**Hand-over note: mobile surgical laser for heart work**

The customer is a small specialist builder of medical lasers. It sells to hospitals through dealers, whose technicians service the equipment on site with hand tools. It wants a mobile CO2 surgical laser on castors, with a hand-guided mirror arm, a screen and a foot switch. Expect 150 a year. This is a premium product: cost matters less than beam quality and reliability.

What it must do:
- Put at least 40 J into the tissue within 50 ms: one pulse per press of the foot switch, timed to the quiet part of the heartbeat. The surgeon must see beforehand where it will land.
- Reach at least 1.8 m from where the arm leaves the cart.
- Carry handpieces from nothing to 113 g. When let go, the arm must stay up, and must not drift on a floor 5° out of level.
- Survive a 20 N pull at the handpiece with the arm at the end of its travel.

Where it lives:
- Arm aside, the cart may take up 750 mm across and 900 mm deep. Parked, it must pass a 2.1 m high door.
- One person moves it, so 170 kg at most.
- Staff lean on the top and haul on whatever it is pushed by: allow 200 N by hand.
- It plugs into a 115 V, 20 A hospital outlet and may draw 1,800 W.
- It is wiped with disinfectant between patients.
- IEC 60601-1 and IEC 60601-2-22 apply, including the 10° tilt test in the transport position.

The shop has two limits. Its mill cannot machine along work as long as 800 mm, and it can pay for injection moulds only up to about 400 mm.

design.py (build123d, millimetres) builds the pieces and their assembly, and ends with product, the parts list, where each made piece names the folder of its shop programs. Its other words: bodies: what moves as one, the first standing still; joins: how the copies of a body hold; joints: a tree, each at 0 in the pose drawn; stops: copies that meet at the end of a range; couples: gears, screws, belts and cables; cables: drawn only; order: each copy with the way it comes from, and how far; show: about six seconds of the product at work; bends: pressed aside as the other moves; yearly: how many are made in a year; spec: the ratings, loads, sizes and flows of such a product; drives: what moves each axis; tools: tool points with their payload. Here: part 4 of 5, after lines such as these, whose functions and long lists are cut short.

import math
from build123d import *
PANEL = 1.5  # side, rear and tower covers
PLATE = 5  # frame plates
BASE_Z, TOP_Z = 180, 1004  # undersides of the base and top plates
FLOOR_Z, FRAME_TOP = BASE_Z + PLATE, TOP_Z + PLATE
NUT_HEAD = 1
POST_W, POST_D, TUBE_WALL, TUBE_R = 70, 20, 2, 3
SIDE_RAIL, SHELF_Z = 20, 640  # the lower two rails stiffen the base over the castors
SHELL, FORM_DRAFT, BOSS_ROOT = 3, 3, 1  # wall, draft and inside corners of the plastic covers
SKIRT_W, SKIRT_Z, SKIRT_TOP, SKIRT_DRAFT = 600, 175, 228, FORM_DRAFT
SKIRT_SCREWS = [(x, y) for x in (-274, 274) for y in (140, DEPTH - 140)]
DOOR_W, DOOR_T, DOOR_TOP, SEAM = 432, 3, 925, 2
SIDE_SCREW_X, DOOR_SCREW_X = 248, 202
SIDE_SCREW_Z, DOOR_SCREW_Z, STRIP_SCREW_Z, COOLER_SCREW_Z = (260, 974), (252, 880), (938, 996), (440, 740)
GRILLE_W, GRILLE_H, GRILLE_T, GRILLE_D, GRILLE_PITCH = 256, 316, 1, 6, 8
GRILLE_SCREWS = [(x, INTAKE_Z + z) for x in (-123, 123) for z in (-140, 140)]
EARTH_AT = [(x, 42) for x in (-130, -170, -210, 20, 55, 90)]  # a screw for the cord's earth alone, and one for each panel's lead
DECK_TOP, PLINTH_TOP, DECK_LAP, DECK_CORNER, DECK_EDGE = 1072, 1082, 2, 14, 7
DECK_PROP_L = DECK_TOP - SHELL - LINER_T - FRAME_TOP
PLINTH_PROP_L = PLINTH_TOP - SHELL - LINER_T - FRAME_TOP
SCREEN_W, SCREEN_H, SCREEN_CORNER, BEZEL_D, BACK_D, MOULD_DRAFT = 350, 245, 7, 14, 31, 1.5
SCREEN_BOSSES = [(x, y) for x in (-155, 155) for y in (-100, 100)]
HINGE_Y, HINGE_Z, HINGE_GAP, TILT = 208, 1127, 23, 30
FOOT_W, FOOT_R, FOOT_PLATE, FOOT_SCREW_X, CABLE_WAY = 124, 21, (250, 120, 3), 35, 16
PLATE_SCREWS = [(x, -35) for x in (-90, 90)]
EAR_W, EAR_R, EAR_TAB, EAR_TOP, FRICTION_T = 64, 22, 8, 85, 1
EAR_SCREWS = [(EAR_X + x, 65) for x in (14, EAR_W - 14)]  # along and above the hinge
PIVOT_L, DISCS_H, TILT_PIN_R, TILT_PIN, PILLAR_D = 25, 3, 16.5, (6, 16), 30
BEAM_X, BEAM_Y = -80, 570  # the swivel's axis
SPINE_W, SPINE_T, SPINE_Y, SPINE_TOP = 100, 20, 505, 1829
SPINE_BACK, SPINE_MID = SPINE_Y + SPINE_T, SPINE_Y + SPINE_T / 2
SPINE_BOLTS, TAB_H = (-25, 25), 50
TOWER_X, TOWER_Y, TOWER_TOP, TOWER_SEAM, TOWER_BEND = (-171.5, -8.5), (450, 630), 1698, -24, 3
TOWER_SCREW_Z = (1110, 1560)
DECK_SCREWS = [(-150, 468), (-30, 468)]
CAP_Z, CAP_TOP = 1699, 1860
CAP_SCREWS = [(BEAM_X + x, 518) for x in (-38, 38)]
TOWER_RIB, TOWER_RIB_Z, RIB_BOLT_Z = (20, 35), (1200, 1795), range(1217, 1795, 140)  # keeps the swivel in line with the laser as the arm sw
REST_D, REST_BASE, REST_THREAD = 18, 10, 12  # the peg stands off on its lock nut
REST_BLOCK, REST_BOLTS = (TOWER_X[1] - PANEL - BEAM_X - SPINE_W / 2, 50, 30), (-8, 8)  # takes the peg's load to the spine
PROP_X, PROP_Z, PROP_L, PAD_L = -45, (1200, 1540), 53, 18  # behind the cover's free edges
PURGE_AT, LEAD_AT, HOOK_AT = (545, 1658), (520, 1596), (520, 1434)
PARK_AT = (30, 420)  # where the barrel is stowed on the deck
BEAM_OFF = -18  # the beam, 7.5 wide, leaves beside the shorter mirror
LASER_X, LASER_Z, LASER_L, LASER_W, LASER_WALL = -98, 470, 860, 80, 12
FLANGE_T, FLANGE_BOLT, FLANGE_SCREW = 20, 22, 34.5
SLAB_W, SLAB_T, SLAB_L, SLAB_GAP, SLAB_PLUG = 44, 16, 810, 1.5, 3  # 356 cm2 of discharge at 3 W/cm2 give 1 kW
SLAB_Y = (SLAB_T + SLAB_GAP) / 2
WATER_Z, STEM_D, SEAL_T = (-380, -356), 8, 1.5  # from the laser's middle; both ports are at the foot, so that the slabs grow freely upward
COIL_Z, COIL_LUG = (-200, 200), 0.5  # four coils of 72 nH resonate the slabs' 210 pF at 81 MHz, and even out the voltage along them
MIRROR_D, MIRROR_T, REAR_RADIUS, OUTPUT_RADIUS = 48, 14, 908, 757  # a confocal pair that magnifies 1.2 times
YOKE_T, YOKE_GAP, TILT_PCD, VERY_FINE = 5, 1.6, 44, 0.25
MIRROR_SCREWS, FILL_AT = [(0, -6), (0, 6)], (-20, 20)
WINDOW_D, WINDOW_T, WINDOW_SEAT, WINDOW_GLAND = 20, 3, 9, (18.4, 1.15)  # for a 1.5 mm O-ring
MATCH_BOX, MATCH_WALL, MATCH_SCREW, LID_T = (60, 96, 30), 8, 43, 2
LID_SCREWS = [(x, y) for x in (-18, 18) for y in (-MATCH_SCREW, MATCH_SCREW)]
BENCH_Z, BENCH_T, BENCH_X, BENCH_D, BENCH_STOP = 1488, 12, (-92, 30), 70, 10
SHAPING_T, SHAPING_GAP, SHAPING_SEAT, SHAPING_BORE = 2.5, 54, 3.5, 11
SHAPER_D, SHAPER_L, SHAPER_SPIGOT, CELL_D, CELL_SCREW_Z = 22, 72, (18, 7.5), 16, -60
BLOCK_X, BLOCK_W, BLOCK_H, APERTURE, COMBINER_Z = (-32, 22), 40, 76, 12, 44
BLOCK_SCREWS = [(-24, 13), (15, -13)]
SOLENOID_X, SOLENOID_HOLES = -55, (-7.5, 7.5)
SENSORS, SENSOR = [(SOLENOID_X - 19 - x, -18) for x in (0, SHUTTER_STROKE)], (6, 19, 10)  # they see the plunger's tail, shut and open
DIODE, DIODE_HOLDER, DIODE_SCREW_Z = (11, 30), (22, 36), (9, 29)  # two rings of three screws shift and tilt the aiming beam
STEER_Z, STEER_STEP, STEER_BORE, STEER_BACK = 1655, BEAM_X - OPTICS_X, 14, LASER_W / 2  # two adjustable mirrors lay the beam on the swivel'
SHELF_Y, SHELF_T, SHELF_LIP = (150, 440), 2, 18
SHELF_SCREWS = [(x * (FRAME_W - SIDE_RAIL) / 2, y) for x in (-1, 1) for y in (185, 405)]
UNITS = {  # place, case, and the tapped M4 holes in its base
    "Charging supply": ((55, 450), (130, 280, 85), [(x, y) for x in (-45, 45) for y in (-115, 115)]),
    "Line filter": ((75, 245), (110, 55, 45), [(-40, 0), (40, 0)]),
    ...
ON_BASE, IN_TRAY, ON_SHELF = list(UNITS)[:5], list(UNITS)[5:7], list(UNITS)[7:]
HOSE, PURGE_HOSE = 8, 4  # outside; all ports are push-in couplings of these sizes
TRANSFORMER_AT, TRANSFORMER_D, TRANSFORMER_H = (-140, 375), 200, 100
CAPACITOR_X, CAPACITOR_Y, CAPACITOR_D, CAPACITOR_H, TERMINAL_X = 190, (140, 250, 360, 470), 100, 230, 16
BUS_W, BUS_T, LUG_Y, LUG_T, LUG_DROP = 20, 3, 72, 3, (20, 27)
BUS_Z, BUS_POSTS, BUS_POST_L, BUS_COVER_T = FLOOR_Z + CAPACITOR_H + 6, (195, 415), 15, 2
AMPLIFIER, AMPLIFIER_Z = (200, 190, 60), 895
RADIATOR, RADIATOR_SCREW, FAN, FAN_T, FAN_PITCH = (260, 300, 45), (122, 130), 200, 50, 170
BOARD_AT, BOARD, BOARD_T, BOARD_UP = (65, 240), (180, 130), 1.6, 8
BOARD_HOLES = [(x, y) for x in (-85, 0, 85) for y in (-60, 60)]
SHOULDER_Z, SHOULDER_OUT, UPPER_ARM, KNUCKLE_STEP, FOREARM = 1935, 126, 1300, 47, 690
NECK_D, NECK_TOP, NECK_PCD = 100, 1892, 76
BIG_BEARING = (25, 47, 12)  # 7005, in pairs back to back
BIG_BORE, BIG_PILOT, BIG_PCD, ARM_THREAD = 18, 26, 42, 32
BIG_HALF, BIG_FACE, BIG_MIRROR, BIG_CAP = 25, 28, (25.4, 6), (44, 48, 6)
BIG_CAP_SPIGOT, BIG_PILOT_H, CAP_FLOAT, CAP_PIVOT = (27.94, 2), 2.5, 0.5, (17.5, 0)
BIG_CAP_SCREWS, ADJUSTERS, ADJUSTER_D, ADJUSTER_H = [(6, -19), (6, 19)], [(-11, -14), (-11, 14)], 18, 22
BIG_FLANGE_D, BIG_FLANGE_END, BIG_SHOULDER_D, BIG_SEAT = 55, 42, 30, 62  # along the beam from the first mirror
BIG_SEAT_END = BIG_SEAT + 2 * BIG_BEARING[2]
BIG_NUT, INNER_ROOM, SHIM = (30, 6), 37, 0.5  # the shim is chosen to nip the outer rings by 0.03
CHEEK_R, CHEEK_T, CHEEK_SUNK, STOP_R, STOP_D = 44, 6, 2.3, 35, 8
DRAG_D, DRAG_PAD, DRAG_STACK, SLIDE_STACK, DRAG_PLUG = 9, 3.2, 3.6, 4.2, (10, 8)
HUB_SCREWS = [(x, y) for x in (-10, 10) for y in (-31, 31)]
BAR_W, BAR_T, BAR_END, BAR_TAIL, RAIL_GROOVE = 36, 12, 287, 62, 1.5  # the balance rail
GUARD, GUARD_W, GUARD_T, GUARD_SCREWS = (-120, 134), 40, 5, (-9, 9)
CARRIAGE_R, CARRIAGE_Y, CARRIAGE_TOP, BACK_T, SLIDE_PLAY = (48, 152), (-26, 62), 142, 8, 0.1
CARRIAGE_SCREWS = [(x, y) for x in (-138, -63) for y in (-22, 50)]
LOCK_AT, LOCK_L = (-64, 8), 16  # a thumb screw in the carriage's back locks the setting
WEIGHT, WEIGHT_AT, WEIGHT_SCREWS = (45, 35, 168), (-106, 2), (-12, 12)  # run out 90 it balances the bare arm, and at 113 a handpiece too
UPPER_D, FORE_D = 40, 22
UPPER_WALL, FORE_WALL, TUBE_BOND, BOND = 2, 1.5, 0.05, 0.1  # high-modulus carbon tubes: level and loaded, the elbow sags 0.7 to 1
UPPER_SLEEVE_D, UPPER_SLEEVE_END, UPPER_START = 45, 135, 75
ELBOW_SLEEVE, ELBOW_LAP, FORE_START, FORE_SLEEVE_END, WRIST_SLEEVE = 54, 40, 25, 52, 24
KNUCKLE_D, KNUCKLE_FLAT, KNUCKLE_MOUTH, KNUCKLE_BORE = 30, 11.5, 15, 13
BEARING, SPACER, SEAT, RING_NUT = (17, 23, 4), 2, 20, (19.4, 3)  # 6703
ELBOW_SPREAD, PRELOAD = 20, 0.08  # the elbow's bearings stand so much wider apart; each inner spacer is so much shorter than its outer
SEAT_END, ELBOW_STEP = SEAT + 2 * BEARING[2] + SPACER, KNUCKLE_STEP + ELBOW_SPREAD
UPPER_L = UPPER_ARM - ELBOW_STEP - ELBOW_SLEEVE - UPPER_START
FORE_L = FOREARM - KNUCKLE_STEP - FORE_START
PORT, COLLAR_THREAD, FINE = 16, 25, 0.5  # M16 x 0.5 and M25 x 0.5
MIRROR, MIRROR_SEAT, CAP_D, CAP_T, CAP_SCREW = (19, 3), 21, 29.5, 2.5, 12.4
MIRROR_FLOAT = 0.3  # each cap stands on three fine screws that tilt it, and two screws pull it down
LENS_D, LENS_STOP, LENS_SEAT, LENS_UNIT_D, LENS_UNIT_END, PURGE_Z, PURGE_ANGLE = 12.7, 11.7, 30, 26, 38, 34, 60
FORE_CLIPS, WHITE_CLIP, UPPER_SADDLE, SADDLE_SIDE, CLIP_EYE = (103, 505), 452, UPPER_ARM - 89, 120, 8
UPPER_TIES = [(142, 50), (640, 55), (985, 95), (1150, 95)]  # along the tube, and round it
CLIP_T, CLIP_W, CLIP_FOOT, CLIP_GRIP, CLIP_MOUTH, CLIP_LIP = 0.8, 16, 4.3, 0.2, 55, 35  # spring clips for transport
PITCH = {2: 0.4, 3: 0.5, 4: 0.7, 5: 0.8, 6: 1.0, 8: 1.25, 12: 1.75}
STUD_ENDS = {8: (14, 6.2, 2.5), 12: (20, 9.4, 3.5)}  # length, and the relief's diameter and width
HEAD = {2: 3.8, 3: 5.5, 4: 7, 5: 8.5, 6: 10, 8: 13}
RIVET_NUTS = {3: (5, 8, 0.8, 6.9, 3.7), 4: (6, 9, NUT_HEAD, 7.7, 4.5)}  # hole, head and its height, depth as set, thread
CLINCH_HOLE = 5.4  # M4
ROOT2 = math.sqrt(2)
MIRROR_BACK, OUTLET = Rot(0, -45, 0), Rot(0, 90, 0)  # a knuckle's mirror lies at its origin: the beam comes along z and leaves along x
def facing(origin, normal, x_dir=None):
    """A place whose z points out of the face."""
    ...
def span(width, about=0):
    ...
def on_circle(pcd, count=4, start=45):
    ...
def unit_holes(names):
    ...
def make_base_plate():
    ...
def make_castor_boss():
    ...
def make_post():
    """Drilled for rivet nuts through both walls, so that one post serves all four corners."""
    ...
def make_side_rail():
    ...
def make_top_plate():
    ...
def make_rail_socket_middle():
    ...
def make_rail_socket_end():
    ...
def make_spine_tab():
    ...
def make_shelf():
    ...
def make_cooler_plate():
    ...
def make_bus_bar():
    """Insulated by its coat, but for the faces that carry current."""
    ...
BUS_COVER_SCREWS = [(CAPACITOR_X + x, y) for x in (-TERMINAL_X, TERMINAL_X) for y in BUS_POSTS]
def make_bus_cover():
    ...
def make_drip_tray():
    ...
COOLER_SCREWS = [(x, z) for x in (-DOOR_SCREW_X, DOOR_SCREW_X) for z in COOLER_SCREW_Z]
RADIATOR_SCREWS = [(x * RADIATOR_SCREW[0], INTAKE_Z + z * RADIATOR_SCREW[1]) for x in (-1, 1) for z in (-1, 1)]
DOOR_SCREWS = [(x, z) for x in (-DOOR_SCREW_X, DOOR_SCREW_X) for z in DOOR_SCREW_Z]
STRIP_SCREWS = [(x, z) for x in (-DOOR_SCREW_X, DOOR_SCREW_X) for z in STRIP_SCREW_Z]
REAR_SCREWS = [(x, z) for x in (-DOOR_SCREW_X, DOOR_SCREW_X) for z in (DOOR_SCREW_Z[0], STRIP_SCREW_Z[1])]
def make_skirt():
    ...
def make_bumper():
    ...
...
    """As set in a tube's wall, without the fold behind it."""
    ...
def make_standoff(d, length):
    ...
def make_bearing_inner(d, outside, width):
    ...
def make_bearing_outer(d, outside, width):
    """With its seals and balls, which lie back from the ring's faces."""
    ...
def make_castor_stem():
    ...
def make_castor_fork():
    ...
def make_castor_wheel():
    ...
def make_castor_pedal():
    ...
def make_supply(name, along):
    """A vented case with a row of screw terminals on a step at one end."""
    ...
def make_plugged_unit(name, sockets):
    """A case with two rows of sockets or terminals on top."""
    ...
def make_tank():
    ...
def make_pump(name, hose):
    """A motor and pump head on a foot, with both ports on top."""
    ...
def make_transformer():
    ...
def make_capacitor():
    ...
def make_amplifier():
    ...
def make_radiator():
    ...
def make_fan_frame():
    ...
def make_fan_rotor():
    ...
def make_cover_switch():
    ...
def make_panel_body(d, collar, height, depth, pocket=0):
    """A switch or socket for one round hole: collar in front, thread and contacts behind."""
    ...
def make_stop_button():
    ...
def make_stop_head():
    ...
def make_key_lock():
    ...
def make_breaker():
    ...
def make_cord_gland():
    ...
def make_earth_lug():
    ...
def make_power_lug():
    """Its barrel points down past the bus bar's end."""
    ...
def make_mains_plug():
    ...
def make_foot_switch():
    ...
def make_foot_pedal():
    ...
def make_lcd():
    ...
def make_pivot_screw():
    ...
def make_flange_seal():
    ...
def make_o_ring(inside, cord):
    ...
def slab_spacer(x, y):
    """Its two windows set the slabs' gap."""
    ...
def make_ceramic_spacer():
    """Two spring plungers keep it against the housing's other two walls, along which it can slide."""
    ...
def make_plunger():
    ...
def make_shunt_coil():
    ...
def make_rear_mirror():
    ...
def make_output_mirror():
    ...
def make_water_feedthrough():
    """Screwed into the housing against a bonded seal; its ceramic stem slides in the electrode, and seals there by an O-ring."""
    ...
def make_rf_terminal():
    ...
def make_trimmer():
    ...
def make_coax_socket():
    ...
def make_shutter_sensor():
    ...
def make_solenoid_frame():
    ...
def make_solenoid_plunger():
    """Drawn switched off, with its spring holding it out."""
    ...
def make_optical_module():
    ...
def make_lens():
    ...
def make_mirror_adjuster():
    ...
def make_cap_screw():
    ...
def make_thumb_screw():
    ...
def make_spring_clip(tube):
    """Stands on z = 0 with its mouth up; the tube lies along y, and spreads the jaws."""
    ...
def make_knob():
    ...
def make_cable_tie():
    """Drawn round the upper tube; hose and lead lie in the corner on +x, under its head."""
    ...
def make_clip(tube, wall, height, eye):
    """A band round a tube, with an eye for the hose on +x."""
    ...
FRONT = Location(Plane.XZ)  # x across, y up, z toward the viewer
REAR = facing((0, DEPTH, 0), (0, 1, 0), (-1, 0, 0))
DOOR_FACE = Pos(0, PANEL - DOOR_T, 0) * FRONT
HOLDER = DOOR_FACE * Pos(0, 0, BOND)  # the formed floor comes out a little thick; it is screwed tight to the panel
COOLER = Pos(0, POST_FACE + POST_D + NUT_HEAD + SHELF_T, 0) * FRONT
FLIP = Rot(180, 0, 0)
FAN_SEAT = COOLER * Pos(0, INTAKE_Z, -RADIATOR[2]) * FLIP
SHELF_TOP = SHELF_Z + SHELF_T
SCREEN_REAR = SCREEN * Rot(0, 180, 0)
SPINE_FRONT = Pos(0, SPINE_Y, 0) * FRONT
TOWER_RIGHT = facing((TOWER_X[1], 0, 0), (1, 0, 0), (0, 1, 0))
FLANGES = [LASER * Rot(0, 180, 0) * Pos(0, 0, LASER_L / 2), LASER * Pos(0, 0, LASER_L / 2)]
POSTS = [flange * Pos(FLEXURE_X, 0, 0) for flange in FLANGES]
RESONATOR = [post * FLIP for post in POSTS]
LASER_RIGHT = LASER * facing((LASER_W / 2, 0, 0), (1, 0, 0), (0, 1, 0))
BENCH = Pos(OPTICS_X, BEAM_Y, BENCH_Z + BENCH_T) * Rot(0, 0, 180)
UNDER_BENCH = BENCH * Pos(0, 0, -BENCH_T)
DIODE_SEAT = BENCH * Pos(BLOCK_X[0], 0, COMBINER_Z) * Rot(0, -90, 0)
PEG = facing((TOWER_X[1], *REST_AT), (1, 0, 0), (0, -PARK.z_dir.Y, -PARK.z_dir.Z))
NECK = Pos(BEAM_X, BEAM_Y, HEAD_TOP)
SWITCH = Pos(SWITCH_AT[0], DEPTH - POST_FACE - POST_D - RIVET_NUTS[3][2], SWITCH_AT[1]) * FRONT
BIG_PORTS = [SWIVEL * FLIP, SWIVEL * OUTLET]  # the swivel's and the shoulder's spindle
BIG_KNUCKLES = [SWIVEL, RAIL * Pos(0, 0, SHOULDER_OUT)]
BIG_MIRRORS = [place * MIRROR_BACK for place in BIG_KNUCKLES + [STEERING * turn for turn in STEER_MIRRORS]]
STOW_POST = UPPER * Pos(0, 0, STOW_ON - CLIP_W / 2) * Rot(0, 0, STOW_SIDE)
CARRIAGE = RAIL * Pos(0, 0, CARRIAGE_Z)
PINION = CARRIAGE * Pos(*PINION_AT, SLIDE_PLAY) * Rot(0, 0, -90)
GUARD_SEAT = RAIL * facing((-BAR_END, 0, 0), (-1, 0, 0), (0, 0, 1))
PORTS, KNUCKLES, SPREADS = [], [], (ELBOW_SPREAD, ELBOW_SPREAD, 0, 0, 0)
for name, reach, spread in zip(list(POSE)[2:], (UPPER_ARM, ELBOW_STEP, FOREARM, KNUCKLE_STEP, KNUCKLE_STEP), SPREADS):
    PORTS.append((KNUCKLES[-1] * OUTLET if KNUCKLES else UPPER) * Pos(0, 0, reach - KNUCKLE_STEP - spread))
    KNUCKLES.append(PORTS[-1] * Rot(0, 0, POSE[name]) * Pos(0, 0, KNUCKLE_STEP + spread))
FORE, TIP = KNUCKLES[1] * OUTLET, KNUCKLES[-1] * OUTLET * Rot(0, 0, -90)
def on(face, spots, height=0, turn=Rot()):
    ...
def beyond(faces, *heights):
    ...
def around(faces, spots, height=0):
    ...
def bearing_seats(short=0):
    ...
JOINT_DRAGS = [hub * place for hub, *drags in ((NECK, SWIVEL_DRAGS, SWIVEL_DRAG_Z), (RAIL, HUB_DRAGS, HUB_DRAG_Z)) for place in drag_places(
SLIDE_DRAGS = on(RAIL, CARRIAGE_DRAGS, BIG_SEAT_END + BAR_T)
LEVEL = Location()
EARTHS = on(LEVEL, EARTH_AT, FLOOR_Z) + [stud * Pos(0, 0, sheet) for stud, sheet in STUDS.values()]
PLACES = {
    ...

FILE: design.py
    "Rest block": [Pos(TOWER_X[1] - PANEL - REST_BLOCK[0] / 2, SPINE_Y, REST_AT[1])],
    "Cover rest": on(SPINE_FRONT, [(PROP_X, z) for z in PROP_Z]),
    "Cover pad": [facing((LASER_X + x, BEAM_Y + STEER_BACK, z), (0, 1, 0)) for x, z in ((25, PROP_Z[0]), (0, STEER_Z))],
    "Tower cover": [LEVEL],
    "Tower side": [LEVEL],
    "Rest peg": [PEG],
    "Peg nut": [PEG],
    "Park clip": [Location(PARK)],
    "Hose hook": on(TOWER_RIGHT, [HOOK_AT]),
    "Tower cap": [Pos(BEAM_X, BEAM_Y, CAP_Z)],
    "Swivel housing": [NECK],
    "Shoulder spindle": BIG_PORTS,
    "Shoulder bearing inner": beyond(BIG_PORTS, BIG_SEAT, BIG_SEAT_END - BIG_BEARING[2]),
    "Shoulder bearing outer": beyond(BIG_PORTS, BIG_SEAT, BIG_SEAT_END - BIG_BEARING[2]),
    "Shoulder nut": beyond(BIG_PORTS, BIG_SEAT_END),
    "Shim": beyond(BIG_PORTS, BIG_SEAT - SHIM),
    "Drag pad": JOINT_DRAGS + SLIDE_DRAGS,
    "Drag spring": beyond(JOINT_DRAGS, DRAG_PAD),
    "Slide spring": beyond(SLIDE_DRAGS, DRAG_PAD),
    "Swivel knuckle": BIG_KNUCKLES[:1],
    "Shoulder knuckle": BIG_KNUCKLES[1:],
    "Shoulder mirror": BIG_MIRRORS,
    "Shoulder cap": beyond(BIG_MIRRORS, BIG_MIRROR[1]),
    "Mirror adjuster": around(BIG_MIRRORS, ADJUSTERS, BIG_MIRROR[1] - CAP_FLOAT),
    "Cap spring": around(BIG_MIRRORS, BIG_CAP_SCREWS, BIG_MIRROR[1] + SPRING_SEAT),
    "Shoulder cap screw": around(BIG_MIRRORS, BIG_CAP_SCREWS, BIG_MIRROR[1] - CAP_FLOAT),
    "Cheek": beyond(BIG_PORTS[1:], BIG_FLANGE_END),
    "Shoulder hub": [RAIL],
    "Shoulder stop pin": on(RAIL, [(-STOP_R, 0)], BIG_FLANGE_END + 1),
    "Balance rail": beyond([RAIL], BIG_SEAT_END),
    "Guard": [GUARD_SEAT],
    "Carriage": [CARRIAGE],
    "Carriage back": beyond([CARRIAGE], -BACK_T),
    "Weight bar": on(CARRIAGE, [WEIGHT_AT], -BACK_T),
    "Lock screw": on(RAIL, [LOCK_AT], BIG_SEAT_END - LOCK_L, FLIP),
    "Pinion": [PINION],
    "Knob": beyond([PINION], CARRIAGE_H + 0.5),
    "Knob pin": [PINION * Pos(-10, 0, KNOB_SCREW_Z) * OUTLET],
    "Upper sleeve": [UPPER],
    "Upper tube": beyond([UPPER], UPPER_START),
    "Cable tie": [UPPER * Pos(0, 0, z) * Rot(0, 0, turn) for z, turn in UPPER_TIES],
    "Lead saddle": beyond([UPPER * Rot(0, 0, SADDLE_SIDE)], UPPER_SADDLE),
    "Stow post": [STOW_POST],
    "Forearm clip": [STOW_POST * STOW_SEAT],
    "Elbow sleeve": PORTS[:1],
    "Forearm sleeve": [FORE],
    "Forearm tube": beyond([FORE], FORE_START),
    "Hose clip": beyond([FORE], *FORE_CLIPS),
    "Lead clip": beyond([FORE], WHITE_CLIP),
    "Wrist sleeve": PORTS[2:3],
    "Elbow spindle": PORTS[:2],
    "Spindle": PORTS[2:],
    "Collar": PORTS,
    "Bearing inner": bearing_seats(PRELOAD),
    "Bearing outer": bearing_seats(),
    "Elbow spacer": beyond(PORTS[:2], SEAT + BEARING[2]),
    "Spacer": beyond(PORTS[2:], SEAT + BEARING[2]),
    "Elbow inner spacer": beyond(PORTS[:2], SEAT + BEARING[2]),
    "Inner spacer": beyond(PORTS[2:], SEAT + BEARING[2]),
    "Ring nut": beyond(bearing_seats(PRELOAD)[1::2], BEARING[2]),
    "Elbow knuckle": KNUCKLES[:2],
    "Knuckle": KNUCKLES[2:],
    "Mirror": [place * MIRROR_BACK for place in KNUCKLES],
    "Mirror cap": [place * MIRROR_BACK * Pos(0, 0, MIRROR[1]) for place in KNUCKLES],
    "Lens unit": [TIP],
    "Lens": beyond([TIP], LENS_SEAT - 2),
    "Purge tube": beyond([TIP * PURGE], 8),
}
PLACES["Lug nut"] = [bar * Pos(0, LUG_Y, 0) * FLIP for bar in PLACES["Bus bar"]]
PLACES["Socket nut"] = [place * Pos(0, 0, -PANEL) * FLIP for place in PLACES["Socket"] + PLACES["Purge coupling"]]

SCREWS = {  # standard, size, length, and where the heads bear
    "Skirt screw": ("ISO7380", 4, 10, on(LEVEL, SKIRT_SCREWS, SKIRT_TOP)),
    "Base unit screw": ("ISO7380", 4, 10, on(LEVEL, unit_holes(ON_BASE), BASE_Z, FLIP)),
    "Tray screw": ("ISO7380", 4, 12, on(LEVEL, unit_holes(IN_TRAY), BASE_Z, FLIP)),
    "Shelf unit screw": ("ISO7380", 4, 6, on(LEVEL, unit_holes(ON_SHELF), SHELF_Z, FLIP)),
    "Earth screw": ("ISO7380", 4, 8, beyond(EARTHS[:len(EARTH_AT)], 1.3)),
    "Base bolt": ("ISO4762", 8, 20, on(LEVEL, [TRANSFORMER_AT, *[(BEAM_X + x, SPINE_MID) for x in SPINE_BOLTS]], BASE_Z, FLIP)),
    "Terminal screw": ("ISO7380", 5, 8, [bar * Pos(0, y, BUS_T) for bar in PLACES["Bus bar"] for y in CAPACITOR_Y]),
    "Lug screw": ("ISO4762", 8, 16, beyond(PLACES["Power lug"], LUG_T)),
    "Bus cover screw": ("ISO7380", 4, 8, on(PLACES["Bus cover"][0], BUS_COVER_SCREWS, BUS_COVER_T)),
    "Shelf screw": ("ISO7380", 4, 12, on(LEVEL, SHELF_SCREWS, SHELF_TOP)),
    "Board screw": ("ISO7380", 3, 6, on(PLACES["Timing board"][0], BOARD_HOLES, BOARD_T)),
    "Radiator screw": ("ISO7380", 4, 8, on(COOLER, RADIATOR_SCREWS, SHELF_T)),
    "Fan screw": ("ISO7380", 4, 10, on(FAN_SEAT, on_circle(FAN_PITCH * ROOT2), 5)),
    "Cooler screw": ("ISO7380", 4, 12, on(COOLER, COOLER_SCREWS, 0, FLIP)),
    "Switch screw": ("ISO4762", 3, 18, on(SWITCH, [(0, -11), (0, 11)], 10)),
    "Tab bolt": ("ISO4762", 8, 20, on(SPINE_FRONT, [(BEAM_X + x, FRAME_TOP + TAB_H - 18) for x in SPINE_BOLTS], PLATE)),
    "Amplifier bolt": ("ISO4762", 6, 70, on(SPINE_FRONT, AMPLIFIER_BOLTS, AMPLIFIER[2])),
    "Laser bolt": ("ISO4762", 6, 30, on(SPINE_FRONT, FLANGE_BOLTS)),
    "Bench bolt": ("ISO4762", 6, 30, on(SPINE_FRONT, BENCH_BOLTS)),
    "Steering bolt": ("ISO4762", 6, 30, on(SPINE_FRONT, STEERING_BOLTS)),
    "Rib bolt": ("ISO4762", 6, 50, on(SPINE_FRONT, RIB_BOLTS, TOWER_RIB[1])),
    "Coil screw": ("ISO7380", 3, 4, around(PLACES["Shunt coil"], [(-SLAB_Y, 0), (SLAB_Y, 0)], COIL_LUG)),
    "Flange screw": ("ISO4762", 4, 25, around(FLANGES, FLANGE_SCREWS, FLANGE_T - 4.5)),
    "Resonator screw": ("ISO4762", 3, 14, around(RESONATOR, MIRROR_SCREWS, MIRROR_T - 5)),
    "Yoke bolt": ("ISO4762", 6, 14, beyond(PLACES["Mirror yoke"], YOKE_T)),
    "Tilt screw": ("ISO4026", 3, 10, around(POSTS, TILT_SCREWS, FLANGE_T + 10)),
    "Box screw": ("ISO4762", 4, 25, on(LASER_RIGHT, [(0, -MATCH_SCREW), (0, MATCH_SCREW)], MATCH_BOX[2] - 11)),
    "Lid screw": ("ISO7380", 3, 6, around(PLACES["Matching lid"], LID_SCREWS, LID_T)),
    "Shaper screw": ("ISO4026", 4, 16, [UNDER_BENCH * SHAPER_SCREW]),
    "Cell screw": ("ISO4026", 3, 4, [UNDER_BENCH * facing((0, -CELL_D / 2 - 4, CELL_SCREW_Z), (0, -1, 0))]),
    "Diode screw": ("ISO4026", 3, 6, [DIODE_SEAT * place for place in diode_screws(DIODE[0] / 2 + 6)]),
    "Sensor screw": ("ISO4762", 3, 16, on(BENCH, SENSORS, SENSOR[2])),
    "Solenoid screw": ("ISO4762", 3, 10, on(BENCH, [(SOLENOID_X + x, 0) for x in SOLENOID_HOLES], 3.5 - BENCH_T, FLIP)),
    "Block screw": ("ISO4762", 4, 16, on(BENCH, BLOCK_SCREWS, 4.5 - BENCH_T, FLIP)),
    "Head bolt": ("ISO4762", 8, 25, on(NECK, [(x, SPINE_MID - BEAM_Y) for x in SPINE_BOLTS], -8.5)),
    "Deck screw": ("ISO7380", 4, 12, on(LEVEL, DECK_SCREWS, DECK_TOP)),
    "Stud screw": ("ISO7380", 4, 10, on(LEVEL, [PARK_AT], DECK_TOP - SHELL, FLIP)),
    "Plate screw": ("ISO7380", 4, 12, around(PLACES["Foot plate"], PLATE_SCREWS, FOOT_PLATE[2])),
    "Rail bolt": ("ISO4762", 8, 40, [socket * Pos(0, 0, -PLATE) * FLIP for socket in PLACES["Rail socket end"]]),
    "Middle rail bolt": ("ISO4762", 8, 65, [socket * Pos(0, 0, -PLATE) * FLIP for socket in PLACES["Rail socket middle"]]),
    "Pillar bolt": ("ISO4762", 6, 16, [place * Pos(0, 0, -PLATE) * FLIP for place in PLACES["Screen pillar"]]),
    "Foot bolt": ("ISO4762", 6, 40, on(PLACES["Foot plate"][0], [(-FOOT_SCREW_X, 0), (FOOT_SCREW_X, 0)], FOOT_PLATE[2] + 22)),
    "Ear screw": ("ISO7380", 4, 10, on(SCREEN_REAR, [(side * x, y - HINGE_GAP - SCREEN_H / 2) for side in (-1, 1) for x, y in EAR_SCREWS], BACK_D - SHELL, FLIP)),
    "Bezel screw": ("TAPPING", 2.9, 9.5, on(SCREEN_REAR, SCREEN_BOSSES, SHELL + 1 - LCD_Z)),
    "Grille screw": ("ISO7380", 4, 10, on(HOLDER, GRILLE_SCREWS, SHELL + GRILLE_T)),
    "Front screw": ("ISO7380", 4, 12, on(DOOR_FACE, DOOR_SCREWS)),
    "Strip screw": ("ISO7380", 4, 10, on(FRONT, STRIP_SCREWS)),
    "Rear screw": ("ISO7380", 4, 10, on(REAR, REAR_SCREWS)),
    "Side screw": ("ISO7380", 4, 10, on(FRONT, [(x, SIDE_SCREW_Z[1]) for x in (-SIDE_SCREW_X, SIDE_SCREW_X)]) + on(REAR,
        [(x, z) for x in (-SIDE_SCREW_X, SIDE_SCREW_X) for z in SIDE_SCREW_Z])),
    "Tower screw": ("ISO7380", 4, 8, [facing((x, SPINE_MID, z), (way, 0, 0)) for x, way in zip(TOWER_X, (-1, 1)) for z in TOWER_SCREW_Z]),
    "Rest bolt": ("ISO4762", 5, 25, on(TOWER_RIGHT, [(SPINE_MID, REST_AT[1] + z) for z in REST_BOLTS], -PANEL - 5.5)),
    "Clip screw": ("ISO7380", 4, 6, beyond(PLACES["Park clip"] + PLACES["Forearm clip"], CLIP_T)),
    "Hook screw": ("ISO7380", 4, 8, on(TOWER_RIGHT, [HOOK_AT], -PANEL, FLIP)),
    "Cap screw": ("ISO7380", 4, 20, on(LEVEL, CAP_SCREWS, CAP_TOP)),
    "Neck bolt": ("ISO4762", 6, 35, on(NECK, on_circle(NECK_PCD), NECK_H - 20)),
    "Swivel screw": ("ISO4762", 4, 16, on(BIG_PORTS[0], on_circle(BIG_PCD), BIG_FLANGE_END - 4.5)),
    "Cheek screw": ("ISO7380", 4, 25, on(BIG_PORTS[1], on_circle(BIG_PCD), BIG_FLANGE_END + CHEEK_T - CHEEK_SUNK)),
    "Knuckle screw": ("ISO4762", 4, 14, on(RAIL, on_circle(BIG_PCD), BIG_SEAT_END + 4.5, FLIP)),
    "Hub screw": ("ISO4762", 4, 20, on(RAIL, HUB_SCREWS, BIG_SEAT_END + BAR_T)),
    "Cap pivot": ("ISO4026", 3, 6, [cap * Pos(*CAP_PIVOT, 6 - CAP_FLOAT) for cap in PLACES["Shoulder cap"]]),
    "Guard screw": ("ISO7380", 4, 12, on(GUARD_SEAT, [(BIG_SEAT_END + BAR_T / 2, y) for y in GUARD_SCREWS], GUARD_T)),
    "Weight screw": ("ISO10642", 6, 20, on(CARRIAGE, [(WEIGHT_AT[0] + x, WEIGHT_AT[1]) for x in WEIGHT_SCREWS])),
    "Carriage screw": ("ISO4762", 4, 16, on(CARRIAGE, CARRIAGE_SCREWS, -BACK_T, FLIP)),
    "Mirror screw": ("ISO4762", 2, 6, around(PLACES["Mirror cap"], CAP_PULLS, CAP_T)),
    "Mirror push screw": ("ISO4026", 2, 3, around(PLACES["Mirror cap"], CAP_PUSHES, 3 - MIRROR_FLOAT)),
    "Drag screw": ("ISO4026", *DRAG_PLUG, beyond(PLACES["Drag spring"], DRAG_STACK + DRAG_PLUG[1]) + beyond(PLACES["Slide spring"], SLIDE_STACK + DRAG_PLUG[1])),
}
PLACES.update({name: entry[3] for name, entry in SCREWS.items()})
ON_TUBES = {"Shelf screw": SHELF_T, "Cooler screw": SHELF_T, "Front screw": DOOR_T, "Strip screw": PANEL, "Rear screw": PANEL, "Side screw": PANEL}  # and the sheet that each holds
PLACES["Rivet nut"] = [place for name, sheet in ON_TUBES.items() for place in beyond(PLACES[name], -sheet - NUT_HEAD)]
PLACES["Small rivet nut"] = on(SWITCH, [(0, -11), (0, 11)], -RIVET_NUTS[3][2])


def placed(name, piece):
    return [place * piece for place in PLACES[name]]


def screws(name):
    return placed(name, make_screw(*SCREWS[name][:3]))


if __name__ == "__main__":
    assembly = Compound(children=[
        PLACES["Base plate"][0] * make_base_plate(),  # Base plate-1
        *placed("Castor boss", make_castor_boss()),  # Castor boss
        *placed("Post", make_post()),  # Post
        *placed("Side rail", make_side_rail()),  # Side rail
        PLACES["Top plate"][0] * make_top_plate(),  # Top plate-1
        PLACES["Grommet"][0] * turned((14, -4), (28, -4), (32, 0), (30, 0), (30, PLATE), (36, PLATE), (36, PLATE + 2, 1), (14, PLATE + 2)),  # Grommet-1
        *placed("Earth stud", turned((0, 0), (4, 0), (4, 10, 0.5), (0, 10))),  # Earth stud
        *placed("Earth washer", make_ring(4.3, 8, 0.5)),  # Earth washer
        *placed("Earth lug", make_earth_lug()),  # Earth lug
        *placed("Earth nut", make_hex_nut(4, 7, 3.2)),  # Earth nut
        PLACES["Rail socket middle"][0] * make_rail_socket_middle(),  # Rail socket middle-1
        *placed("Rail socket end", make_rail_socket_end()),  # Rail socket end
        PLACES["Spine tab"][0] * make_spine_tab(),  # Spine tab-1
        *placed("Castor stem", make_castor_stem()),  # Castor stem
        *placed("Castor fork", make_castor_fork()),  # Castor fork
        *placed("Castor wheel", make_castor_wheel()),  # Castor wheel
        *placed("Castor pedal", make_castor_pedal()),  # Castor pedal
        *placed("Skirt standoff", make_standoff(4, SKIRT_TOP - SHELL - FLOOR_Z)),  # Skirt standoff
        PLACES["Skirt"][0] * make_skirt(),  # Skirt-1
        *placed("Bumper", make_bumper()),  # Bumper
        PLACES["Side panel right"][0] * make_side_panel_right(),  # Side panel right-1
        PLACES["Side panel left"][0] * make_side_panel_left(),  # Side panel left-1
        PLACES["Front panel"][0] * make_front_panel(),  # Front panel-1
        *placed("Clinch nut", turned((4, -0.9), (CLINCH_HOLE, -0.9), (CLINCH_HOLE, 0), (7.9, 0), (7.9, 2), (4, 2))),  # Clinch nut
        PLACES["Holder"][0] * make_holder(),  # Holder-1
        *placed("Peg", make_peg()),  # Peg
        PLACES["Grille"][0] * make_grille(),  # Grille-1
        PLACES["Cord gland"][0] * make_cord_gland(),  # Cord gland-1
        PLACES["Gland nut"][0] * make_hex_nut(20, 24, 5),  # Gland nut-1
        PLACES["Service strip"][0] * make_service_strip(),  # Service strip-1
        PLACES["Breaker"][0] * make_breaker(),  # Breaker-1
        PLACES["Key switch"][0] * make_panel_body(22, 26, 6, 45, 16),  # Key switch-1
        PLACES["Key"][0] * make_key_lock(),  # Key-1
        PLACES["Start button"][0] * make_panel_body(22, 27, 8, 45),  # Start button-1
        PLACES["Interlock socket"][0] * make_panel_body(22, 24, 6, 30, 15),  # Interlock socket-1
        PLACES["Stop button"][0] * make_stop_button(),  # Stop button-1
        PLACES["Stop head"][0] * make_stop_head(),  # Stop head-1
        *placed("Switch nut", make_hex_nut(22, 25, 5)),  # Switch nut
        *placed("Socket", make_panel_body(12, 16, 9, 15, 9)),  # Socket
        PLACES["Purge coupling"][0] * make_panel_body(12, 16, 9, 15, 4.1),  # Purge coupling-1
        PLACES["Rear panel"][0] * make_rear_panel(),  # Rear panel-1
        *placed("Deck standoff", make_standoff(4, DECK_PROP_L)),  # Deck standoff
        *placed("Plinth standoff", make_standoff(4, PLINTH_PROP_L)),  # Plinth standoff
        *placed("Screen pillar", make_screen_pillar()),  # Screen pillar
        PLACES["Deck"][0] * make_deck(),  # Deck-1
        PLACES["Deck liner"][0] * make_deck_liner(),  # Deck liner-1
        PLACES["Plinth liner"][0] * make_plinth_liner(),  # Plinth liner-1
        PLACES["Push rail"][0] * make_push_rail(),  # Push rail-1
        PLACES["Push rail left"][0] * make_push_rail_left(),  # Push rail left-1
        PLACES["Rail waist"][0] * make_rail_waist(),  # Rail waist-1
        PLACES["Rail post middle"][0] * make_rail_post_middle(),  # Rail post middle-1
        *placed("Rail post end", make_rail_post_end()),  # Rail post end
        *placed("Rail cap", make_rail_cap()),  # Rail cap
        PLACES["Barrel stud"][0] * make_barrel_stud(),  # Barrel stud-1
        PLACES["Barrel"][0] * make_barrel(),  # Barrel-1
        PLACES["Foot plate"][0] * make_foot_plate(),  # Foot plate-1
        *placed("Plate nut", make_hex_nut(4, 7, 3.2)),  # Plate nut
        PLACES["Screen foot"][0] * make_screen_foot(),  # Screen foot-1
        PLACES["Ear right"][0] * make_ear_right(),  # Ear right-1
        PLACES["Ear left"][0] * make_ear_left(),  # Ear left-1
        PLACES["Tilt stop pin"][0] * make_disc(*TILT_PIN),  # Tilt stop pin-1
        *placed("Friction washer", make_ring(8.2, 26, FRICTION_T)),  # Friction washer
        *placed("Disc spring", make_ring(8.2, 16, DISCS_H)),  # Disc spring
        *placed("Pivot screw", make_pivot_screw()),  # Pivot screw
        PLACES["Screen back"][0] * make_screen_back(),  # Screen back-1
        PLACES["Touch panel"][0] * make_lcd(),  # Touch panel-1
        PLACES["Bezel"][0] * make_bezel(),  # Bezel-1
        PLACES["Charging supply"][0] * make_supply("Charging supply", "y"),  # Charging supply-1
        PLACES["Coolant tank"][0] * make_tank(),  # Coolant tank-1
        PLACES["Coolant pump"][0] * make_pump("Coolant pump", HOSE),  # Coolant pump-1
        PLACES["Drip tray"][0] * make_drip_tray(),  # Drip tray-1
        PLACES["Line filter"][0] * make_plugged_unit("Line filter", 3),  # Line filter-1
        PLACES["Bank fuse"][0] * make_plugged_unit("Bank fuse", 3),  # Bank fuse-1
        PLACES["Bank contactor"][0] * make_plugged_unit("Bank contactor", 3),  # Bank contactor-1
        PLACES["Dump resistor"][0] * make_plugged_unit("Dump resistor", 2),  # Dump resistor-1
        PLACES["Computer"][0] * make_plugged_unit("Computer", 5),  # Computer-1
        PLACES["Control supply"][0] * make_supply("Control supply", "x"),  # Control supply-1
        PLACES["Contactor"][0] * make_plugged_unit("Contactor", 4),  # Contactor-1
        PLACES["ECG unit"][0] * make_plugged_unit("ECG unit", 3),  # ECG unit-1
        PLACES["Purge pump"][0] * make_pump("Purge pump", PURGE_HOSE),  # Purge pump-1
        PLACES["Transformer"][0] * make_transformer(),  # Transformer-1
        *placed("Capacitor", make_capacitor()),  # Capacitor
        *placed("Bus bar", make_bus_bar()),  # Bus bar
        *placed("Power lug", make_power_lug()),  # Power lug
        *placed("Bus standoff", make_standoff(4, BUS_POST_L)),  # Bus standoff
        PLACES["Bus cover"][0] * make_bus_cover(),  # Bus cover-1
        *placed("Capacitor nut", make_hex_nut(12, 18, 10.8)),  # Capacitor nut
        PLACES["Shelf"][0] * make_shelf(),  # Shelf-1
        *placed("Board standoff", make_ring(3, 4.2, BOARD_UP, 0.05)),  # Board standoff
        PLACES["Timing board"][0] * make_timing_board(),  # Timing board-1
        PLACES["Cooler plate"][0] * make_cooler_plate(),  # Cooler plate-1
        PLACES["Radiator"][0] * make_radiator(),  # Radiator-1
        PLACES["Fan frame"][0] * make_fan_frame(),  # Fan frame-1
        PLACES["Fan rotor"][0] * make_fan_rotor(),  # Fan rotor-1
        PLACES["Cover switch"][0] * make_cover_switch(),  # Cover switch-1
        PLACES["Foot switch"][0] * make_foot_switch(),  # Foot switch-1
        PLACES["Foot pedal"][0] * make_foot_pedal(),  # Foot pedal-1
        PLACES["Mains plug"][0] * make_mains_plug(),  # Mains plug-1
        PLACES["Spine"][0] * make_spine(),  # Spine-1
        PLACES["RF amplifier"][0] * make_amplifier(),  # RF amplifier-1
        PLACES["Laser housing"][0] * make_laser_housing(),  # Laser housing-1
        *placed("Electrode", make_electrode()),  # Electrode
        *placed("Electrode plug", make_electrode_plug()),  # Electrode plug
        *placed("Ceramic spacer", make_ceramic_spacer()),  # Ceramic spacer
        *placed("Spacer plunger", make_plunger()),  # Spacer plunger
        *placed("Gap spacer", slab_spacer(span(SLAB_W + 8), span(SLAB_W))),  # Gap spacer
        *placed("Shunt coil", make_shunt_coil()),  # Shunt coil
        *placed("Water feedthrough", make_water_feedthrough()),  # Water feedthrough
        *placed("Bonded seal", make_ring(12.7, 18, SEAL_T)),  # Bonded seal
        *placed("Stem seal", make_o_ring(5.5, 1.5)),  # Stem seal
        PLACES["RF feedthrough"][0] * make_rf_terminal(),  # RF feedthrough-1
        PLACES["Earth contact"][0] * make_rf_terminal(),  # Earth contact-1
        *placed("Trimmer", make_trimmer()),  # Trimmer

        PLACES["Matching strap"][0] * make_matching_strap(),  # Matching strap-1
        PLACES["Matching box"][0] * make_matching_box(),  # Matching box-1
        PLACES["Matching lid"][0] * make_matching_lid(),  # Matching lid-1
        PLACES["Coax socket"][0] * make_coax_socket(),  # Coax socket-1
        PLACES["Rear flange"][0] * make_rear_flange(),  # Rear flange-1
        PLACES["Output flange"][0] * make_output_flange(),  # Output flange-1
        *placed("Flange seal", make_flange_seal()),  # Flange seal
        PLACES["Rear mirror"][0] * make_rear_mirror(),  # Rear mirror-1
        PLACES["Output mirror"][0] * make_output_mirror(),  # Output mirror-1
        *placed("Yoke washer", make_ring(6.4, 18, YOKE_GAP)),  # Yoke washer
        *placed("Mirror yoke", make_mirror_yoke()),  # Mirror yoke
        PLACES["Fill valve"][0] * turned((0, -8), (6, -8, 0.5), (6, 0), (12, 0), (12, 14, 1), (0, 14)),  # Fill valve-1
        PLACES["Window seal"][0] * make_o_ring(15, 1.5),  # Window seal-1
        PLACES["Window"][0] * make_disc(WINDOW_D, WINDOW_T),  # Window-1
        PLACES["Window ring"][0] * make_window_ring(),  # Window ring-1
        PLACES["Optical plate"][0] * make_optical_plate(),  # Optical plate-1
        PLACES["Shaper tube"][0] * make_shaper_tube(),  # Shaper tube-1
        PLACES["Lens cell"][0] * make_lens_cell(),  # Lens cell-1
        PLACES["Spreading lens"][0] * make_disc(LENS_D, SHAPING_T),  # Spreading lens-1
        PLACES["Optics block"][0] * make_optics_block(),  # Optics block-1
        PLACES["Collimating lens"][0] * make_disc(LENS_D, SHAPING_T),  # Collimating lens-1
        PLACES["Solenoid frame"][0] * make_solenoid_frame(),  # Solenoid frame-1
        PLACES["Solenoid plunger"][0] * make_solenoid_plunger(),  # Solenoid plunger-1
        PLACES["Shutter blade"][0] * make_shutter_blade(),  # Shutter blade-1
        *placed("Shutter sensor", make_shutter_sensor()),  # Shutter sensor
        PLACES["Test detector"][0] * make_optical_module(),  # Test detector-1
        PLACES["Combiner"][0] * make_disc(MIRROR[0], 2),  # Combiner-1
        PLACES["Dust plug"][0] * turned((0, -4), (MIRROR[0] + 0.6, -4, 0.8), (MIRROR[0] + 0.6, 0), (22, 0), (22, 1), (0, 1)),  # Dust plug-1
        PLACES["Diode holder"][0] * make_diode_holder(),  # Diode holder-1
        PLACES["Aiming diode"][0] * make_disc(*DIODE),  # Aiming diode-1
        PLACES["Power detector"][0] * make_optical_module(),  # Power detector-1
        PLACES["Link tube"][0] * make_link_tube(),  # Link tube-1
        PLACES["Steering block"][0] * make_steering_block(),  # Steering block-1
        PLACES["Beam tube"][0] * make_beam_tube(),  # Beam tube-1
        PLACES["Tower rib"][0] * make_tower_rib(),  # Tower rib-1
        *placed("Head dowel", make_disc(5, 14)),  # Head dowel
        PLACES["Tower head"][0] * make_tower_head(),  # Tower head-1
        *placed("Neck dowel", make_disc(5, 14)),  # Neck dowel
        *placed("Cover standoff", make_standoff(4, BEAM_X - SPINE_W / 2 - TOWER_X[0] - PANEL)),  # Cover standoff
        *placed("Side standoff", make_standoff(4, TOWER_X[1] - PANEL - BEAM_X - SPINE_W / 2)),  # Side standoff
        PLACES["Rest block"][0] * make_rest_block(),  # Rest block-1
        *placed("Cover rest", make_cover_rest()),  # Cover rest
        *placed("Cover pad", make_disc(20, PAD_L)),  # Cover pad
        PLACES["Tower cover"][0] * make_tower_cover(),  # Tower cover-1
        PLACES["Tower side"][0] * make_tower_side(),  # Tower side-1
        PLACES["Rest peg"][0] * make_rest_peg(),  # Rest peg-1
        PLACES["Peg nut"][0] * make_hex_nut(REST_THREAD, 18, 6),  # Peg nut-1
        PLACES["Park clip"][0] * make_spring_clip(UPPER_D),  # Park clip-1
        PLACES["Hose hook"][0] * make_hose_hook(),  # Hose hook-1
        PLACES["Tower cap"][0] * make_tower_cap(),  # Tower cap-1
        PLACES["Swivel housing"][0] * make_swivel_housing(),  # Swivel housing-1
        *placed("Shoulder spindle", make_shoulder_spindle()),  # Shoulder spindle
        *placed("Shoulder bearing inner", make_bearing_inner(*BIG_BEARING)),  # Shoulder bearing inner
        *placed("Shoulder bearing outer", make_bearing_outer(*BIG_BEARING)),  # Shoulder bearing outer
        *placed("Shoulder nut", make_shoulder_nut()),  # Shoulder nut
        *placed("Shim", make_ring(INNER_ROOM, BIG_BEARING[1] - 0.1, SHIM)),  # Shim
        *placed("Drag pad", make_drag_pad()),  # Drag pad
        *placed("Drag spring", make_ring(4.2, 8, DRAG_STACK)),  # Drag spring
        *placed("Slide spring", make_ring(4.2, 8, SLIDE_STACK)),  # Slide spring
        PLACES["Swivel knuckle"][0] * make_swivel_knuckle(),  # Swivel knuckle-1
        PLACES["Shoulder knuckle"][0] * make_shoulder_knuckle(),  # Shoulder knuckle-1
        *placed("Shoulder mirror", make_disc(*BIG_MIRROR)),  # Shoulder mirror
        *placed("Shoulder cap", make_shoulder_cap()),  # Shoulder cap
        *placed("Mirror adjuster", make_mirror_adjuster()),  # Mirror adjuster
        *placed("Cap spring", make_cap_spring()),  # Cap spring
        *placed("Shoulder cap screw", make_cap_screw()),  # Shoulder cap screw
        PLACES["Cheek"][0] * make_cheek(),  # Cheek-1
        PLACES["Shoulder hub"][0] * make_shoulder_hub(),  # Shoulder hub-1
        PLACES["Shoulder stop pin"][0] * make_disc(STOP_D, 50),  # Shoulder stop pin-1
        PLACES["Balance rail"][0] * make_balance_rail(),  # Balance rail-1
        PLACES["Guard"][0] * make_guard(),  # Guard-1
        PLACES["Carriage"][0] * make_carriage(),  # Carriage-1
        PLACES["Carriage back"][0] * make_carriage_back(),  # Carriage back-1
        PLACES["Weight bar"][0] * make_weight_bar(),  # Weight bar-1
        PLACES["Lock screw"][0] * make_thumb_screw(),  # Lock screw-1
        PLACES["Pinion"][0] * make_pinion(),  # Pinion-1
        PLACES["Knob"][0] * make_knob(),  # Knob-1
        PLACES["Knob pin"][0] * make_disc(3, 20),  # Knob pin-1
        PLACES["Upper sleeve"][0] * make_upper_sleeve(),  # Upper sleeve-1
        PLACES["Upper tube"][0] * plain_tube(UPPER_D, UPPER_WALL, UPPER_L),  # Upper tube-1
        PLACES["Stow post"][0] * make_stow_post(),  # Stow post-1
        PLACES["Forearm clip"][0] * make_spring_clip(FORE_D),  # Forearm clip-1
        *placed("Cable tie", make_cable_tie()),  # Cable tie
        PLACES["Lead saddle"][0] * make_clip(KNUCKLE_D + 1, 2, 10, CLIP_EYE),  # Lead saddle-1
        PLACES["Elbow sleeve"][0] * make_elbow_sleeve(),  # Elbow sleeve-1
        PLACES["Forearm sleeve"][0] * make_forearm_sleeve(),  # Forearm sleeve-1
        PLACES["Forearm tube"][0] * plain_tube(FORE_D, FORE_WALL, FORE_L),  # Forearm tube-1
        *placed("Hose clip", make_clip(FORE_D, 3.5, 26, CLIP_EYE)),  # Hose clip
        PLACES["Lead clip"][0] * make_clip(FORE_D, 3, 16, CLIP_EYE),  # Lead clip-1
        PLACES["Wrist sleeve"][0] * make_wrist_sleeve(),  # Wrist sleeve-1
        *placed("Elbow spindle", make_elbow_spindle()),  # Elbow spindle
        *placed("Elbow spacer", make_elbow_spacer()),  # Elbow spacer
        *placed("Elbow inner spacer", make_elbow_inner_spacer()),  # Elbow inner spacer
        *placed("Elbow knuckle", make_elbow_knuckle()),  # Elbow knuckle
        *placed("Spindle", make_spindle()),  # Spindle
        *placed("Collar", make_collar()),  # Collar
        *placed("Bearing inner", make_bearing_inner(*BEARING)),  # Bearing inner
        *placed("Bearing outer", make_bearing_outer(*BEARING)),  # Bearing outer
        *placed("Spacer", make_spacer()),  # Spacer
        *placed("Inner spacer", make_inner_spacer()),  # Inner spacer
        *placed("Ring nut", make_ring_nut()),  # Ring nut
        *placed("Knuckle", make_knuckle()),  # Knuckle
        *placed("Mirror", make_disc(*MIRROR)),  # Mirror
        *placed("Mirror cap", make_mirror_cap()),  # Mirror cap
        PLACES["Lens unit"][0] * make_lens_unit(),  # Lens unit-1
        PLACES["Lens"][0] * make_lens(),  # Lens-1
        PLACES["Purge tube"][0] * make_purge_tube(),  # Purge tube-1
        *placed("Lug nut", make_hex_nut(8, 13, 6.8)),  # Lug nut
        *placed("Socket nut", make_hex_nut(12, 15, 3)),  # Socket nut
        *screws("Skirt screw"),  # Skirt screw
        *screws("Base unit screw"),  # Base unit screw
        *screws("Tray screw"),  # Tray screw
        *screws("Shelf unit screw"),  # Shelf unit screw
        *screws("Earth screw"),  # Earth screw
        *screws("Base bolt"),  # Base bolt
        *screws("Terminal screw"),  # Terminal screw
        *screws("Lug screw"),  # Lug screw
        *screws("Bus cover screw"),  # Bus cover screw
        *screws("Shelf screw"),  # Shelf screw
        *screws("Board screw"),  # Board screw
        *screws("Radiator screw"),  # Radiator screw
        *screws("Fan screw"),  # Fan screw
        *screws("Cooler screw"),  # Cooler screw
        *screws("Switch screw"),  # Switch screw
        *screws("Tab bolt"),  # Tab bolt
        *screws("Amplifier bolt"),  # Amplifier bolt
        *screws("Laser bolt"),  # Laser bolt
        *screws("Bench bolt"),  # Bench bolt
        *screws("Steering bolt"),  # Steering bolt
        *screws("Rib bolt"),  # Rib bolt
        *screws("Coil screw"),  # Coil screw
        *screws("Flange screw"),  # Flange screw
        *screws("Resonator screw"),  # Resonator screw
        *screws("Yoke bolt"),  # Yoke bolt
        *screws("Tilt screw"),  # Tilt screw
        *screws("Box screw"),  # Box screw
        *screws("Lid screw"),  # Lid screw
        *screws("Shaper screw"),  # Shaper screw
        *screws("Cell screw"),  # Cell screw
        *screws("Diode screw"),  # Diode screw
        *screws("Sensor screw"),  # Sensor screw
        *screws("Solenoid screw"),  # Solenoid screw
        *screws("Block screw"),  # Block screw
        *screws("Head bolt"),  # Head bolt
        *screws("Deck screw"),  # Deck screw
        *screws("Stud screw"),  # Stud screw
        *screws("Rail bolt"),  # Rail bolt
        *screws("Middle rail bolt"),  # Middle rail bolt
        *screws("Plate screw"),  # Plate screw
        *screws("Pillar bolt"),  # Pillar bolt
        *screws("Foot bolt"),  # Foot bolt
        *screws("Ear screw"),  # Ear screw
        *screws("Bezel screw"),  # Bezel screw
        *screws("Grille screw"),  # Grille screw
        *screws("Front screw"),  # Front screw
        *screws("Strip screw"),  # Strip screw
        *screws("Rear screw"),  # Rear screw
        *screws("Side screw"),  # Side screw
        *screws("Tower screw"),  # Tower screw
        *screws("Rest bolt"),  # Rest bolt
        *screws("Clip screw"),  # Clip screw
        *screws("Hook screw"),  # Hook screw
        *screws("Cap screw"),  # Cap screw
        *screws("Neck bolt"),  # Neck bolt
        *screws("Swivel screw"),  # Swivel screw
        *screws("Cheek screw"),  # Cheek screw
        *screws("Knuckle screw"),  # Knuckle screw
        *screws("Hub screw"),  # Hub screw
        *screws("Cap pivot"),  # Cap pivot
        *screws("Guard screw"),  # Guard screw
        *screws("Weight screw"),  # Weight screw
        *screws("Carriage screw"),  # Carriage screw
        *screws("Mirror screw"),  # Mirror screw
        *screws("Mirror push screw"),  # Mirror push screw
        *screws("Drag screw"),  # Drag screw
        *placed("Rivet nut", make_rivet_nut(4)),  # Rivet nut
        *placed("Small rivet nut", make_rivet_nut(3)),  # Small rivet nut
    ])

# ================================================================ the product
def copies(name, *numbers):
    return [f"{name}-{k}" for k in numbers or range(1, len(PLACES[name]) + 1)]


def every(*names):
    return [copy for name in names for copy in copies(name)]


def spot(place, x=0, y=0, z=0):
    return [round(v, 3) for v in (place * Pos(x, y, z)).position]


def pointing(place, way=(0, 0, 1)):
    return [round(v, 6) for v in (place * Pos(*way)).position - place.position]


def male(d, pitch, start, end):
    return {"male": True, "d": d, "pitch": pitch, "from": [0, 0, start], "to": [0, 0, end]}


def female(d, pitch, start, end, x=0, y=0):
    return {"male": False, "d": d, "pitch": pitch, "from": [x, y, start], "to": [x, y, end]}


def side_thread(d, pitch, start, end):
    return {"male": False, "d": d, "pitch": pitch, "from": list(start), "to": list(end)}


PLUG_THREAD = male(PORT, FINE, PORT_IN, KNUCKLE_FLAT - 1)
SOCKET_THREAD = female(PORT, FINE, KNUCKLE_FLAT, 5.5)


def spindle_threads(spread):
    return [PLUG_THREAD, male(BEARING[0], FINE, SEAT_END + spread + 3.5, SEAT_END + spread - 0.3)]


def knuckle_threads(spread):
    step = KNUCKLE_STEP + spread
    return [female(COLLAR_THREAD, FINE, KNUCKLE_MOUTH - step, SEAT - step - 1.1), side_thread(PORT, FINE, (KNUCKLE_FLAT, 0, 0), (KNUCKLE_FLAT - 4.8, 0, 0))]


THREADS = {  # where two made pieces screw together; the arm's threads and screws also get thread locker, all but the barrel and the adjusters
    "Spindle": spindle_threads(0),
    "Elbow spindle": spindle_threads(ELBOW_SPREAD),
    "Ring nut": [female(BEARING[0], FINE, RING_NUT[1], 0)],
    "Collar": [male(COLLAR_THREAD, FINE, SEAT - 1.4, KNUCKLE_MOUTH + 0.9)],
    "Knuckle": knuckle_threads(0),
    "Elbow knuckle": knuckle_threads(ELBOW_SPREAD),
    "Elbow sleeve": [SOCKET_THREAD],
    "Wrist sleeve": [SOCKET_THREAD],
    "Forearm sleeve": [PLUG_THREAD],
    "Lens unit": [PLUG_THREAD, male(PORT, FINE, LENS_UNIT_END + 5, LENS_UNIT_END + 1)],
    "Barrel": [female(PORT, FINE, 0, 5.8)],
    "Barrel stud": [male(PORT, FINE, 15, 11)],
    "Upper sleeve": [male(ARM_THREAD, 1, BIG_FACE - 9, BIG_FACE - 2)],
    "Shoulder knuckle": [side_thread(ARM_THREAD, 1, (BIG_FACE, 0, 0), (BIG_FACE - 10, 0, 0))],
    "Shoulder spindle": [male(BIG_BEARING[0], 1, BIG_SEAT_END + BIG_NUT[1] + 1, BIG_SEAT_END)],
    "Shoulder nut": [female(BIG_BEARING[0], 1, BIG_NUT[1], 0)],
    "Output flange": [female(22, 1, FLANGE_T, FLANGE_T - 5.5, BEAM_OFF)],
    "Rest peg": [male(REST_THREAD, PITCH[REST_THREAD], -STUD_ENDS[REST_THREAD][0], REST_BASE - STUD_ENDS[REST_THREAD][2])],
    "Rest block": [side_thread(REST_THREAD, PITCH[REST_THREAD], *[(side * REST_BLOCK[0] / 2, REST_AT[0] - SPINE_Y, 0) for side in (1, -1)])],
    "Cover rest": [male(8, PITCH[8], -STUD_ENDS[8][0], -STUD_ENDS[8][2])],
    "Spine": [side_thread(8, PITCH[8], *[(PROP_X - BEAM_X, side * SPINE_T / 2, z - FLOOR_Z) for side in (-1, 1)]) for z in PROP_Z],
    "Window ring": [male(22, 1, 5.5, 1)],
    "Diode holder": [male(12, 1, -7, -2)],
    "Optics block": [side_thread(12, 1, (BLOCK_X[0], 0, COMBINER_Z), (BLOCK_X[0] + 8.5, 0, COMBINER_Z))],
}

WHITE, GREY, LILAC, DARK = "#d9d9d6 paint", "#b9b9bd paint", "#a7a7b4 paint", "#2b2b2e paint"
MADE = {  # material and finish
    ("mild steel S235", DARK): ["Base plate", "Castor boss", "Post", "Side rail", "Top plate", "Rail socket middle", "Rail socket end", "Spine tab"],
    ("mild steel S235", WHITE): ["Carriage", "Carriage back", "Weight bar"],
    ("steel DC01", GREY): ["Side panel right", "Side panel left"],
    ("steel DC01", WHITE): ["Rear panel"],
    ("steel DC01", "#55565c paint"): ["Grille"],
    ("galvanised steel DX51D", "zinc steel"): ["Shelf", "Cooler plate"],
    ("aluminium 5052-H32", WHITE): ["Front panel", "Tower cover", "Tower side", "Foot plate"],
    ("aluminium 5052-H32", "#b4b8b2 paint"): ["Service strip"],
    ("aluminium 5052-H32", "aluminium"): ["Electrode plug", "Deck liner", "Plinth liner", "Matching lid", "Mirror yoke"],
    ("aluminium 6063-T6", LILAC): ["Push rail", "Push rail left"],
    ("aluminium 6063-T6", "aluminium"): ["Beam tube", "Link tube", "Laser housing", "Electrode"],
    ("aluminium 6061-T6", LILAC): ["Rail waist", "Rail post middle", "Rail post end", "Rail cap"],
    ("aluminium 6061-T6", WHITE): ["Guard", "Screen foot", "Ear right", "Ear left", "Rest peg", "Swivel housing", "Swivel knuckle", "Shoulder knuckle", "Shoulder cap", "Cheek",
        "Upper sleeve", "Stow post", "Elbow sleeve", "Forearm sleeve", "Wrist sleeve", "Elbow knuckle", "Knuckle", "Mirror cap", "Collar", "Lens unit"],
    ("aluminium 6061-T6", "black anodised aluminium"): ["Shoulder hub", "Optics block", "Hose hook"],
    ("aluminium 6061-T6", "aluminium"): ["Spine", "Tower rib", "Tower head", "Rear flange", "Output flange", "Matching box", "Optical plate", "Shaper tube", "Lens cell",
        "Diode holder", "Steering block", "Spacer", "Inner spacer", "Elbow spacer", "Elbow inner spacer", "Barrel stud", "Balance rail", "Rest block", "Cover rest", "Screen pillar"],
    ("stainless steel 303", "stainless steel"): ["Shoulder spindle", "Elbow spindle", "Spindle"],
    ("stainless steel 304", "stainless steel"): ["Purge tube", "Cap spring"],
    ("brass C360", "brass"): ["Shoulder nut", "Ring nut", "Window ring", "Pinion"],
    ("copper", "gold"): ["Shutter blade"],
    ("copper", "copper"): ["Matching strap"],
    ("copper", DARK): ["Bus bar"],
    ("ABS", "#d9d9d6 plastic"): ["Deck", "Holder", "Peg", "Bezel", "Screen back", "Tower cap"],
    ("ABS", "#a7a7b4 plastic"): ["Skirt", "Drip tray"],
    ("PC", "clear"): ["Bus cover"],
    ("PVC", "#cfcbb4 plastic"): ["Bumper"],
    ("acetal (POM)", "white plastic"): ["Barrel"],
    ("phenolic laminate", "brown"): ["Drag pad"],
    ("FR4", "green"): ["Timing board"],
}


def bought(name, material, finish, grams, *threads, **words):
    return {"bought": name, "material": material, "finish": finish, "grams": grams, **({"threads": list(threads)} if threads else {}), **words}


def standoff(d, length):
    return bought(f"hexagon standoff M{d} x {length:g}, male and female", "zinc steel", "zinc steel", round(0.006 * HEAD[d] ** 2 * length), male(d, PITCH[d], 0, -1.5 * d),
        female(d, PITCH[d], length, length - 2.5 * d))


def rivet_nut(d):
    *_, depth, thread = RIVET_NUTS[d]
    return bought(f"steel rivet nut M{d}, flat head, as set in a {TUBE_WALL} mm wall", "zinc steel", "zinc steel", 1, female(d, PITCH[d], thread - depth, -depth))


def unit(name, title, finish, grams):
    return bought(title, "steel", finish, grams, *[female(4, PITCH[4], 0, 7, x, y) for x, y in UNITS[name][2]])


CASTOR = "stem castor with brake, 100 x 30 PU, M12 stem, 100 kg"
STOP = "emergency stop button 22 mm, 30 mm head on a yellow ring, twist release, 2 NC, 10 A 250 V"
KEY = "laser key switch 22 mm, off and on, key trapped when on"
PEDAL = "guarded medical foot switch, momentary, 1 NO and 1 NC, 24 V, IP68, with 3 m cord"
SOLENOID = "pull solenoid 24 V, 5 W, frame 30 x 16 x 14, stroke 10, spring return"
COOLING_FAN = "axial fan 200 x 200 x 50 with brushless motor and finger guard, 24 V, 24 W, 600 m3/h"
BIG_PAIR = "angular contact ball bearing 7005-B-2RS, 25 x 47 x 12, ground for pairing with light preload"
DISC_STACK = "disc springs DIN 2093 A 8 x 4.2 x 0.4, stack of 8, free 4.8"
THIN_BEARING = "thin section ball bearing 6703-2RS, 17 x 23 x 4, stainless"
BOUGHT = {
    "Castor stem": bought(CASTOR, "zinc steel", "zinc steel", 130, male(12, PITCH[12], 0, 24)),
    "Castor fork": bought(CASTOR, "zinc steel", "zinc steel", 380),
    "Castor wheel": bought(CASTOR, "rubber", "dark grey rubber", 200),
    "Castor pedal": bought(CASTOR, "PA6", "black plastic", 45),
    "Skirt standoff": standoff(4, SKIRT_TOP - SHELL - FLOOR_Z),
    "Deck standoff": standoff(4, DECK_PROP_L),
    "Plinth standoff": standoff(4, PLINTH_PROP_L),
    "Bus standoff": {**standoff(4, BUS_POST_L), "bought": f"nylon hexagon standoff M4 x {BUS_POST_L}, male and female", "material": "PA6", "finish": "white plastic", "grams": 1},
    "Cover standoff": standoff(4, BEAM_X - SPINE_W / 2 - TOWER_X[0] - PANEL),
    "Side standoff": standoff(4, TOWER_X[1] - PANEL - BEAM_X - SPINE_W / 2),
    "Rivet nut": rivet_nut(4),
    "Small rivet nut": rivet_nut(3),
    "Clinch nut": {"bought": "CLINCH M4"},
    "Capacitor nut": {"bought": "ISO4032 M12"},
    "Lug nut": {"bought": "ISO4032 M8"},
    "Plate nut": {"bought": "ISO4032 M4"},
    "Peg nut": {"bought": f"ISO4035 M{REST_THREAD}", "finish": "stainless steel"},
    "Power lug": bought("right-angle cable lug M8, 35 mm2, insulated", "copper", "tin", 30),
    "Cover pad": bought("self-adhesive rubber buffer 20 x 18", "rubber", "black rubber", 6),
    "Board standoff": {"bought": "STANDOFF M3x8"},
    "Cord gland": bought("elbow cord grip M20, for 10 to 14 mm", "PA6", "white plastic", 22, male(20, 1.5, 0, -12)),
    "Coax socket": bought("coaxial bulkhead socket, type N, M16 x 1, with solder tab", "brass", "chrome", 35, male(16, 1, 0, -10)),
    "Trimmer": bought("mica trimmer capacitor 70 to 340 pF, 2 kV, for RF power", "ceramic", "white", 9),
    "Shunt coil": bought("silvered air-core RF coil 72 nH, with lugs", "copper", "silver", 1.5),
